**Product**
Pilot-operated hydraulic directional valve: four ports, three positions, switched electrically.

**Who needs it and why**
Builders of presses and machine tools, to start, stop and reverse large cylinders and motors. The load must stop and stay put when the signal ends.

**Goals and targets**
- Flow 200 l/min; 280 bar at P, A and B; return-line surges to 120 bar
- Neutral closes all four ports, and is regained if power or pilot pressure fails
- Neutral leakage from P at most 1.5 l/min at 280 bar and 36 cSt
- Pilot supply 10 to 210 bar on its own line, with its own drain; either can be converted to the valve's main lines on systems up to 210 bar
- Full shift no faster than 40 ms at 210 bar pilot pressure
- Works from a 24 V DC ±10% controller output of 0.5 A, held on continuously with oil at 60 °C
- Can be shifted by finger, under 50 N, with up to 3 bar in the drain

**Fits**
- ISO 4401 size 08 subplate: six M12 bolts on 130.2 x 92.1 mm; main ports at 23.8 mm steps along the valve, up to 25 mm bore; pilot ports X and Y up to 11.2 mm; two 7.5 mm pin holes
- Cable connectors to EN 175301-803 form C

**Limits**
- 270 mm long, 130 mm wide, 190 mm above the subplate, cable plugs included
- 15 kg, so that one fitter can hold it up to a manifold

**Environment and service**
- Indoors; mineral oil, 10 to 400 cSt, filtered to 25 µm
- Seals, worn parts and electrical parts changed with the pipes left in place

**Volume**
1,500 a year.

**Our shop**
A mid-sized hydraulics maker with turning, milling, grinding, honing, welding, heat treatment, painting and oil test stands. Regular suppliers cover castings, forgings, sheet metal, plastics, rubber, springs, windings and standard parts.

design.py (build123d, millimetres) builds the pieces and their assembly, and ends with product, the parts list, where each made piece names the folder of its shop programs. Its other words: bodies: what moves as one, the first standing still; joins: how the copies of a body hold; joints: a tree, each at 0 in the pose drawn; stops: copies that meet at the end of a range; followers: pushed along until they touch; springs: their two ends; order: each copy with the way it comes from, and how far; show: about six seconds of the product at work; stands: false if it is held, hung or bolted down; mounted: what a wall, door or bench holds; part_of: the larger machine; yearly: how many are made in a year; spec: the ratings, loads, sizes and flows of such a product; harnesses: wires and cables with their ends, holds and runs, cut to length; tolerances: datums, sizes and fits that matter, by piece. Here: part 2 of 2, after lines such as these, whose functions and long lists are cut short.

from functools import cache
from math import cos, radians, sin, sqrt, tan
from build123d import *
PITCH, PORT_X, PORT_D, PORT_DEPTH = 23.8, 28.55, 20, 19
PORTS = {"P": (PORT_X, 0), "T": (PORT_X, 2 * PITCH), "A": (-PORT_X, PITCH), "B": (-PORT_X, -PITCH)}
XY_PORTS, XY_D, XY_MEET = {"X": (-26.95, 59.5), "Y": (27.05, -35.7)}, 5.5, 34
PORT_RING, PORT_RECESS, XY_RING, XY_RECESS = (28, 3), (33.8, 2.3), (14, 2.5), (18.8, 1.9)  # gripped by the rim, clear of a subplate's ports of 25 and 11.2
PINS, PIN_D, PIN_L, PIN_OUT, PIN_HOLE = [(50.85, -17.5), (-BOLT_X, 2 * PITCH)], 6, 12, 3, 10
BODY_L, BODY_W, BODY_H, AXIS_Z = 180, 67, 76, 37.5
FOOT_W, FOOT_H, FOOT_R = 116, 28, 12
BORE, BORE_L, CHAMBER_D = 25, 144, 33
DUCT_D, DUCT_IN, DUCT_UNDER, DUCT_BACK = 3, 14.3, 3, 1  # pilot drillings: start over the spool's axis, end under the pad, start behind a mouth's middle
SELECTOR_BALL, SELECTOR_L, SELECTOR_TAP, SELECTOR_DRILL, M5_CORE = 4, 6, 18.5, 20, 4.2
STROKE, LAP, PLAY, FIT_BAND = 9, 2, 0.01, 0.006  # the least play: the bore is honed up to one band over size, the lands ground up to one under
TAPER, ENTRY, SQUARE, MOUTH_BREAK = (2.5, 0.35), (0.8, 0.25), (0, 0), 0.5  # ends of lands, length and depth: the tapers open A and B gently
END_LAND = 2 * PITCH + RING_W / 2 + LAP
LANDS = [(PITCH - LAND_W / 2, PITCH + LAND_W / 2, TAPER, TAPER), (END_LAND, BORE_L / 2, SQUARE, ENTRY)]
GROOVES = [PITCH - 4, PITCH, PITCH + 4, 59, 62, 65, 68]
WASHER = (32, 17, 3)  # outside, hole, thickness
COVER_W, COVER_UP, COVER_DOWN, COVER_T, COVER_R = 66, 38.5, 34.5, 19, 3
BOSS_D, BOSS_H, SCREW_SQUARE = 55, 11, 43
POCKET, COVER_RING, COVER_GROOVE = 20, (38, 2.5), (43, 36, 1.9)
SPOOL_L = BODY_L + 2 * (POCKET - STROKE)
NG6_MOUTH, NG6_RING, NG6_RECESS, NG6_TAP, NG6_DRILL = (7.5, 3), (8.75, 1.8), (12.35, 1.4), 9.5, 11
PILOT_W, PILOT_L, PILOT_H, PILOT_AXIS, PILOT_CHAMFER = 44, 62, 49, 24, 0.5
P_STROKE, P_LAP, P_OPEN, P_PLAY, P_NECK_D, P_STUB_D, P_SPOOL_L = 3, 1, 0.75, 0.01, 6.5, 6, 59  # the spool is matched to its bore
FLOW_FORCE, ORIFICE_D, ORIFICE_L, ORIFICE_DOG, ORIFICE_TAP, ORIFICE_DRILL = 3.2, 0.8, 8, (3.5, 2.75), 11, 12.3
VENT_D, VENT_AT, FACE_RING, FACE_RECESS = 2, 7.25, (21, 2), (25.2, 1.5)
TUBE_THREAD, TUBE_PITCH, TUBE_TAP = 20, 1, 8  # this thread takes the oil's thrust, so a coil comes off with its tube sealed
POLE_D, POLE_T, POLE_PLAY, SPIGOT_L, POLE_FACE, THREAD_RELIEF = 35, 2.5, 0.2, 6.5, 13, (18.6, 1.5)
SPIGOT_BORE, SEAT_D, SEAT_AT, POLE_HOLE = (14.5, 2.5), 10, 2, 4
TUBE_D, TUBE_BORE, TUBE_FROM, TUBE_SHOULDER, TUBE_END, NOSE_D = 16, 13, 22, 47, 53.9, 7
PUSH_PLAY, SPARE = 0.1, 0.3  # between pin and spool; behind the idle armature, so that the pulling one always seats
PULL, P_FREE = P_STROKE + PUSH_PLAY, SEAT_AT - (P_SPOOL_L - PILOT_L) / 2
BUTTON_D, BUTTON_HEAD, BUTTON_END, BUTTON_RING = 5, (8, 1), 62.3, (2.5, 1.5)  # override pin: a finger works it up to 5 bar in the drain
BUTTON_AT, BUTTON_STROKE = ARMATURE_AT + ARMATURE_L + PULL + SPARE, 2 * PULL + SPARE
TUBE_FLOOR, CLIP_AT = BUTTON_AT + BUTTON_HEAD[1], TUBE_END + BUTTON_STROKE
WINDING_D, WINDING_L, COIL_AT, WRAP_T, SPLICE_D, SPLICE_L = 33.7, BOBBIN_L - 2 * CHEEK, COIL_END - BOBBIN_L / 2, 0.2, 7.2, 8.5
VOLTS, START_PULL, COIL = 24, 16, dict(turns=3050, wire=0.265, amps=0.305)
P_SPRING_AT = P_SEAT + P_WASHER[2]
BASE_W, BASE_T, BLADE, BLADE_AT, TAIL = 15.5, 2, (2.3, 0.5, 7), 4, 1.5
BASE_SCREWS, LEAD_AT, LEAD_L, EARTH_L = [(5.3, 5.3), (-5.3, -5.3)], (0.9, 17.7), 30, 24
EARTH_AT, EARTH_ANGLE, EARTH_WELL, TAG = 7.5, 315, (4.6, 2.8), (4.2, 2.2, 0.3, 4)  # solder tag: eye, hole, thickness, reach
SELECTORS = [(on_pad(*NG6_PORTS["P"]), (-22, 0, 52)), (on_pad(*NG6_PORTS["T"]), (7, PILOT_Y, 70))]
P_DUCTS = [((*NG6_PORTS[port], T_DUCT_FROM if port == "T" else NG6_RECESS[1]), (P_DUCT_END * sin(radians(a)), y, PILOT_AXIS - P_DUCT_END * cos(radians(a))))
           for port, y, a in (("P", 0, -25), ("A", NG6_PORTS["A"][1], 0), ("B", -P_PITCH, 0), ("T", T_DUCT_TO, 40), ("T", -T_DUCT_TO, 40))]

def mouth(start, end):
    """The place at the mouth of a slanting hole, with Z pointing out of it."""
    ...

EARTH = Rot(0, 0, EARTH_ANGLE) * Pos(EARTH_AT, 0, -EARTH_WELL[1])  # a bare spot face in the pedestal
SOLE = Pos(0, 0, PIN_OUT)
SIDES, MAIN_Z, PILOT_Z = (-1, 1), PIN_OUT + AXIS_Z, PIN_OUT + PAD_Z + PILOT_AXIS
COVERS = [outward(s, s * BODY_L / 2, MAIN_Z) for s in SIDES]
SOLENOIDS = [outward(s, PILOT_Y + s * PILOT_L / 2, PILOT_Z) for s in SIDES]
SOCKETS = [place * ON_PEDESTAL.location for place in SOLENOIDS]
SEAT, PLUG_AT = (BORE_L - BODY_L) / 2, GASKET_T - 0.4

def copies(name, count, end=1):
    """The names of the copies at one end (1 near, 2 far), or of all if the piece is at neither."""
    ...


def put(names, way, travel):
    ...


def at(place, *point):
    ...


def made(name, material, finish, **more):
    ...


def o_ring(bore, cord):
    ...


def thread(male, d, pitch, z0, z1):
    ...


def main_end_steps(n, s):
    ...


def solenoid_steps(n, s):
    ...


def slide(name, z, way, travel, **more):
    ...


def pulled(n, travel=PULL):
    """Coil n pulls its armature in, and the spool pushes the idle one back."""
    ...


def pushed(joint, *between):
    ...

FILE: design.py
def coil_leads(n):
    """The coil's leads and an earth lead from the tag: soldered and sleeved under the lifted base, they curl up in the pedestal."""
    socket, solenoid, down = SOCKETS[n - 1], SOLENOIDS[n - 1], [0, 0, -1]

    def polar(angle, z, r=BLADE_AT):
        return at(socket * Rot(0, 0, angle), r, 0, z)

    def way(place, *towards):
        return list(Vector(at(place, *towards)) - place.position)

    ends = {f"blade{k}": {"on": f"Pin base-{n}", "by": "solder", "at": polar(angle, -TAIL), "out": down} for k, angle in ((1, 0), (2, 180), (3, 90))}
    ends["tag"] = {"on": f"Earth tag-{n}", "by": "solder", "at": at(socket * EARTH, -TAG[3], 0, 0), "out": way(socket * EARTH, -0.8, 0, -0.6)}
    runs, wires = [["tag", EARTH_L, *[polar(angle, -6.3, 3) for angle in (200, 280, 0)], "blade3"]], [["PE", "blade3.1", "tag.1", "AWG26 PTFE green-yellow"]]
    for k, s, net, colour in ((1, 1, "+24V", "red"), (2, -1, "0V", "black")):
        ends[f"coil{k}"] = {"on": f"Winding-{n}", "by": "solder", "at": at(solenoid, s * LEAD_AT[0], LEAD_AT[1], COIL_AT - WINDING_L / 2 + SPLICE_L), "out": way(solenoid, 0, 0, 1)}
        runs.append([f"coil{k}", LEAD_L, *[polar(270 - s * 60 * i, 0.6 * (i + s) - 7.5) for i in range(4)], f"blade{k}"])
        wires.append([net, f"blade{k}.1", f"coil{k}.1", f"AWG26 PTFE {colour}", COIL["amps"]])
    return {"name": f"Coil leads {n}", "after": f"Pin base-{n}", "ends": ends, "runs": runs, "wires": wires}


def flow(start, end, bar, bore, joint, open_at, shut_at=0):
    return {"of": "mineral oil", "bar": bar, "in": start, "out": end, "open": {joint: open_at}, "shut": {joint: shut_at}, "bore": bore}


ENDS, SOLE_RINGS = list(enumerate(SIDES, 1)), copies("Port O-ring", 4) + copies("Control port O-ring", 2)
MOUTH = {name: at(SOLE, x, y, 5) for name, (x, y) in (PORTS | XY_PORTS).items()}
MAIN_BAR, TANK_BAR, PILOT_BAR = 320, 150, 250  # with internal drain, the tank's pressure reaches the solenoid tubes
TUBE_PORTS = [{"male": False, "d": TUBE_THREAD, "pitch": TUBE_PITCH, "from": [0, s * PILOT_L / 2, PILOT_AXIS], "to": [0, s * (PILOT_L / 2 - TUBE_TAP), PILOT_AXIS]} for s in SIDES]
GREEN, IRON, HARD, SOFT = "#0b7a35 paint", "ductile iron GJS-600", "case-hardening steel 16MnCr5", "free-cutting steel 11SMnPb30"
product = {
    "name": "Pilot-operated hydraulic directional valve",
    "yearly": 1500,
    "pieces": {
        **made("Main body", IRON, GREEN), **made("End cover", IRON, GREEN), **made("Pilot body", "cast iron GJL-300", GREEN, threads=TUBE_PORTS),
        **made("Main spool", HARD, "steel"), **made("Pilot spool", HARD, "steel"),
        **made("Main washer", "spring steel", "steel"), **made("Pilot washer", "spring steel", "steel"),
        **made("Main spring", "spring steel", "steel"), **made("Pilot spring", "spring steel", "steel"), **made("Override spring", "spring steel", "steel"),
        **made("Nameplate", "aluminium 5052-H32", "aluminium"),
        **made("Solenoid case", "cast steel", "#77776c paint"),
        **made("Pole", "mild steel S235", "steel", threads=thread(True, TUBE_THREAD, TUBE_PITCH, -THREAD_RELIEF[1], -SPIGOT_L)), **made("Sleeve", "stainless steel 304", "stainless steel"),
        **made("Pressure tube", "mild steel S235", "steel"), **made("Residual washer", "brass C260", "brass"),
        **made("Armature", SOFT, "dark grey paint"),  # a baked PTFE coat
        **made("Push pin", "stainless steel 303", "stainless steel"), **made("Override pin", "stainless steel 303", "stainless steel"),
        **made("Bobbin", "PA6-GF30", "black plastic"), **made("Winding", "copper winding", "copper"), **made("Coil wrap", "insulation winding", "white plastic"),
        **made("End cap", "PA6-GF30", "black plastic"), **made("Boot", "rubber NBR", "black rubber"),
        "Cover O-ring": o_ring(*COVER_RING), "Port O-ring": o_ring(*PORT_RING), "Control port O-ring": o_ring(*XY_RING),
        "Pilot O-ring": o_ring(*NG6_RING), "Pole O-ring": o_ring(*FACE_RING), "Override O-ring": o_ring(*BUTTON_RING),
        "Cover screw": {"bought": "ISO4762 M12x35", "finish": GREEN},  # bought black, and painted over after the pressure test
        "Pilot screw": {"bought": "ISO4762 M5x50"}, "Cap screw": {"bought": "ISO4762 M2x8"}, "Base screw": {"bought": "ISO10642 M2x6"}, "Earth screw": {"bought": "ISO4762 M2x4"},
        "Selector plug": {"bought": f"ISO4026 M5x{SELECTOR_L}"}, "Selector ball": {"bought": f"BALL {SELECTOR_BALL}"},
        "Orifice": {"bought": f"orifice screw M5x{ORIFICE_L} with dog point, bore {ORIFICE_D}", "material": "steel", "finish": "steel", "threads": thread(True, 5, 0.8, 0, ORIFICE_DOG[1] - ORIFICE_L)},
        "Earth tag": {"bought": "tinned solder tag for M2", "material": "brass", "finish": "zinc steel"},
        "Flange screw": {"bought": "slotted cheese head screw ISO 1207 M3x10, class 5.8", "material": "steel", "finish": "zinc steel", "threads": thread(True, 3, 0.5, 0, -10)},
        "Plug screw": {"bought": "connector centre screw M2.5x18", "material": "steel", "finish": "zinc steel", "threads": thread(True, 2.5, 0.45, -10, -18)},
        "Locating pin": {"bought": f"ISO2338 {PIN_D}x{PIN_L}"}, "Clip": {"bought": "DIN6799 4"},
        "Pin base": {"bought": "connector base EN 175301-803 form C, 2 poles and earth, 6 A", "material": "PA6-GF30", "finish": "black plastic", "grams": 2, "threads": thread(False, 2.5, 0.45, BASE_T, -3)},
        "Plug gasket": {"bought": "profile gasket for form C connector", "material": "rubber NBR", "finish": "black rubber"},
        "Plug": {"bought": "cable plug EN 175301-803 form C with gland, 6 A", "material": "PA6-GF30", "finish": "black plastic", "grams": 9}},
    "bodies": {"frame": ["Main body-1"], "main": ["Main spool-1"], "pilot": ["Pilot spool-1"],
               **{f"armature {n}": [f"Armature-{n}", f"Push pin-{n}", f"Residual washer-{n}"] for n, s in ENDS},  # the washer is captive but free on the pin
               **{f"{name.lower()} {n}": [f"{name}-{n}"] for name in ("Main washer", "Pilot washer") for n, s in ENDS},
               **{f"override {n}": [f"Override pin-{n}", f"Override O-ring-{n}", f"Clip-{n}"] for n, s in ENDS}},
    "joins": [["Nameplate-1", "Pilot body-1", "glue"],  # self-adhesive: peeled off to reach the pilot screws
              *[[f"{a}-{n}", f"{b}-{n}", how] for n, s in ENDS for a, b, how in (("Pole", "Sleeve", "weld"), ("Sleeve", "Pressure tube", "weld"), ("Push pin", "Armature", "press"))],
              *[[f"{a}-{n}", f"{b}-{n}", "glue"] for n, s in ENDS for a, b in (("Winding", "Bobbin"), ("Coil wrap", "Winding"), ("Solenoid case", "Bobbin"))],  # the coil is impregnated in its case, and the resin carries its heat there
              *[[name, "Main body-1", "press"] for name in copies("Locating pin", 2) + SOLE_RINGS]],  # the O-rings only cling by their rims until the subplate squeezes them
    "joints": [slide("main", MAIN_Z, 1, [-STROKE, STROKE]),  # not free: it follows the pilot through the oil
               slide("pilot", PILOT_Z, 1, [-P_FREE, P_FREE]),  # at work the seated armature ends its stroke 0.5 sooner
               *[joint for n, s in ENDS for joint in (
                   slide(f"main washer {n}", MAIN_Z, s, [0, STROKE]), slide(f"pilot washer {n}", PILOT_Z, s, [0, P_FREE]),
                   slide(f"armature {n}", PILOT_Z, -s, [-PULL - SPARE, PULL], after={f"armature {3 - n}": -PULL}),  # the idle armature doesn't move first but is pushed along
                   slide(f"override {n}", PILOT_Z, -s, [0, BUTTON_STROKE], after={f"armature {3 - n}": -PULL}))]],
    "stops": [stop for n, s in ENDS for stop in (
        {"joint": "main", "at": s * STROKE, "between": ["Main spool-1", f"End cover-{n}"]},
        {"joint": "pilot", "at": s * P_FREE, "between": ["Pilot spool-1", f"Pole-{n}"]},
        {"joint": f"armature {n}", "at": PULL, "between": [f"Residual washer-{n}", f"Pole-{n}"]},
        {"joint": f"armature {n}", "at": -PULL - SPARE, "between": [f"Armature-{n}", f"Override pin-{n}"]},
        {"joint": f"main washer {n}", "at": 0, "between": [f"Main washer-{n}", "Main body-1"]},
        {"joint": f"pilot washer {n}", "at": 0, "between": [f"Pilot washer-{n}", "Pilot body-1"]},
        {"joint": f"override {n}", "at": 0, "between": [f"Override pin-{n}", f"Pressure tube-{n}"]},
        {"joint": f"override {n}", "at": BUTTON_STROKE, "between": [f"Clip-{n}", f"Pressure tube-{n}"]})],
    "followers": [pushed(f"armature {n}", f"Armature-{n}", f"Override pin-{n}") for n, s in ENDS]
    + [pushed("pilot", "Pilot spool-1", f"Push pin-{n}") for n, s in ENDS]  # a pin pushes it out, but a spring brings it back
    + [{"joint": f"{stage.lower()} washer {n}", "between": [f"{stage} washer-{n}", f"{stage} spool-1"], "toward": -1} for stage in ("Main", "Pilot") for n, s in ENDS],
    "springs": [item for (n, s), cover, solenoid in zip(ENDS, COVERS, SOLENOIDS) for item in (
        {"copy": f"Main spring-{n}", "from": ["frame", at(cover, 0, 0, POCKET)], "to": [f"main washer {n}", at(cover, 0, 0, SEAT + WASHER[2])]},
        {"copy": f"Pilot spring-{n}", "from": ["frame", at(solenoid, 0, 0, SEAT_AT)], "to": [f"pilot washer {n}", at(solenoid, 0, 0, P_SPRING_AT)]},
        {"copy": f"Override spring-{n}", "from": ["frame", at(solenoid, 0, 0, TUBE_SHOULDER)], "to": [f"override {n}", at(solenoid, 0, 0, CLIP_AT)]})],
    "harnesses": [coil_leads(n) for n, s in ENDS],
    "order": [{"put": ["Main body-1"]}, put(copies("Locating pin", 2), (0, 0, -1), 15),
              *[put(f"Selector {name}-{n}", Plane(mouth(*duct)).z_dir, 25) for n, duct in enumerate(SELECTORS, 1) for name in ("ball", "plug")],
              put("Main spool-1", (0, -1, 0), SPOOL_L), *[step for end in ENDS for step in main_end_steps(*end)],
              {"group": "pilot body", "steps": [{"put": ["Pilot body-1"]}, put("Orifice-1", Plane(mouth(*P_DUCTS[0])).z_dir, 20), put(copies("Pilot O-ring", 4), (0, 0, -1), 10)]},  # O-rings are stuck in with grease
              put("@pilot body", (0, 0, 1), 10), put(copies("Pilot screw", 4), (0, 0, 1), 65),
              put("Pilot spool-1", (0, -1, 0), P_SPOOL_L), *[step for end in ENDS for step in solenoid_steps(*end)],
              put("Nameplate-1", (0, 0, 1), 25), put(SOLE_RINGS, (0, 0, -1), 10)],
    "show": [step for n, s in ENDS for step in (
        {"move": pulled(n), "seconds": 0.5}, {"move": {"main": s * STROKE}, "seconds": 1},
        {"move": pulled(n, 0), "seconds": 0.5}, {"move": {"main": 0}, "seconds": 1})],
    "tolerances": {"Main body": {"features": [{"at": [0, s * k * PITCH, AXIS_Z - BORE / 2], "size": [0, FIT_BAND]} for s in SIDES for k in (0.5, 1.5, 2.5)]},
                   "Main spool": {"features": [{"at": [(BORE - PLAY) / 2, 0, s * (z + 1)], "size": [-FIT_BAND, 0]} for s in SIDES for z in (LANDS[0][0] + TAPER[0], END_LAND, *GROOVES)]}},
    "stands": False, "mounted": ["Main body-1"], "part_of": "hydraulic system with an ISO 4401-08 subplate",
    "spec": {"volts": VOLTS, "watts": round(VOLTS * COIL["amps"]), "size": [FOOT_W, BODY_L + 2 * (COVER_T + BOSS_H), None],
             "mates": [["Main body-1", "NG6 subplate"], ["Pilot body-1", "NG6 valve"], ["Main body-1", "NG25 valve"],  # ISO 4401-03 and ISO 4401-08
                       *[[name, "EN 175301-803 form C"] for name in copies("Pin base", 2)]],
             "work": [{"drive": "main", "by": "fluid", "out": "main", "travel": 2 * STROKE}, {"drive": "override 1", "by": "finger", "out": "pilot", "travel": P_STROKE},
                      {"drive": "armature 1", "by": "motor", "out": "pilot", "travel": P_STROKE, "newtons": FLOW_FORCE, "rated": START_PULL}],  # the coil's field pulls it
             "loads": [{"in": "Main body-1", "bar": MAIN_BAR}, {"in": "End cover-1", "bar": PILOT_BAR}, {"in": "Pilot body-1", "bar": PILOT_BAR}, {"in": "Pressure tube-1", "bar": TANK_BAR}],
             "flows": [item for s, cover, port in zip(SIDES, COVERS, "BA") for item in (
                 flow(MOUTH["P"], MOUTH[port], MAIN_BAR, PORT_D, "main", s * STROKE), flow(MOUTH[port], MOUTH["T"], TANK_BAR, PORT_D, "main", -s * STROKE),
                 flow(MOUTH["X"], at(cover, 0, 0, POCKET - 3), PILOT_BAR, ORIFICE_D, "pilot", s * P_STROKE),
                 flow(at(cover, 0, 0, POCKET - 3), MOUTH["Y"], TANK_BAR, DUCT_D, "pilot", 0, s * P_STROKE))]},
}
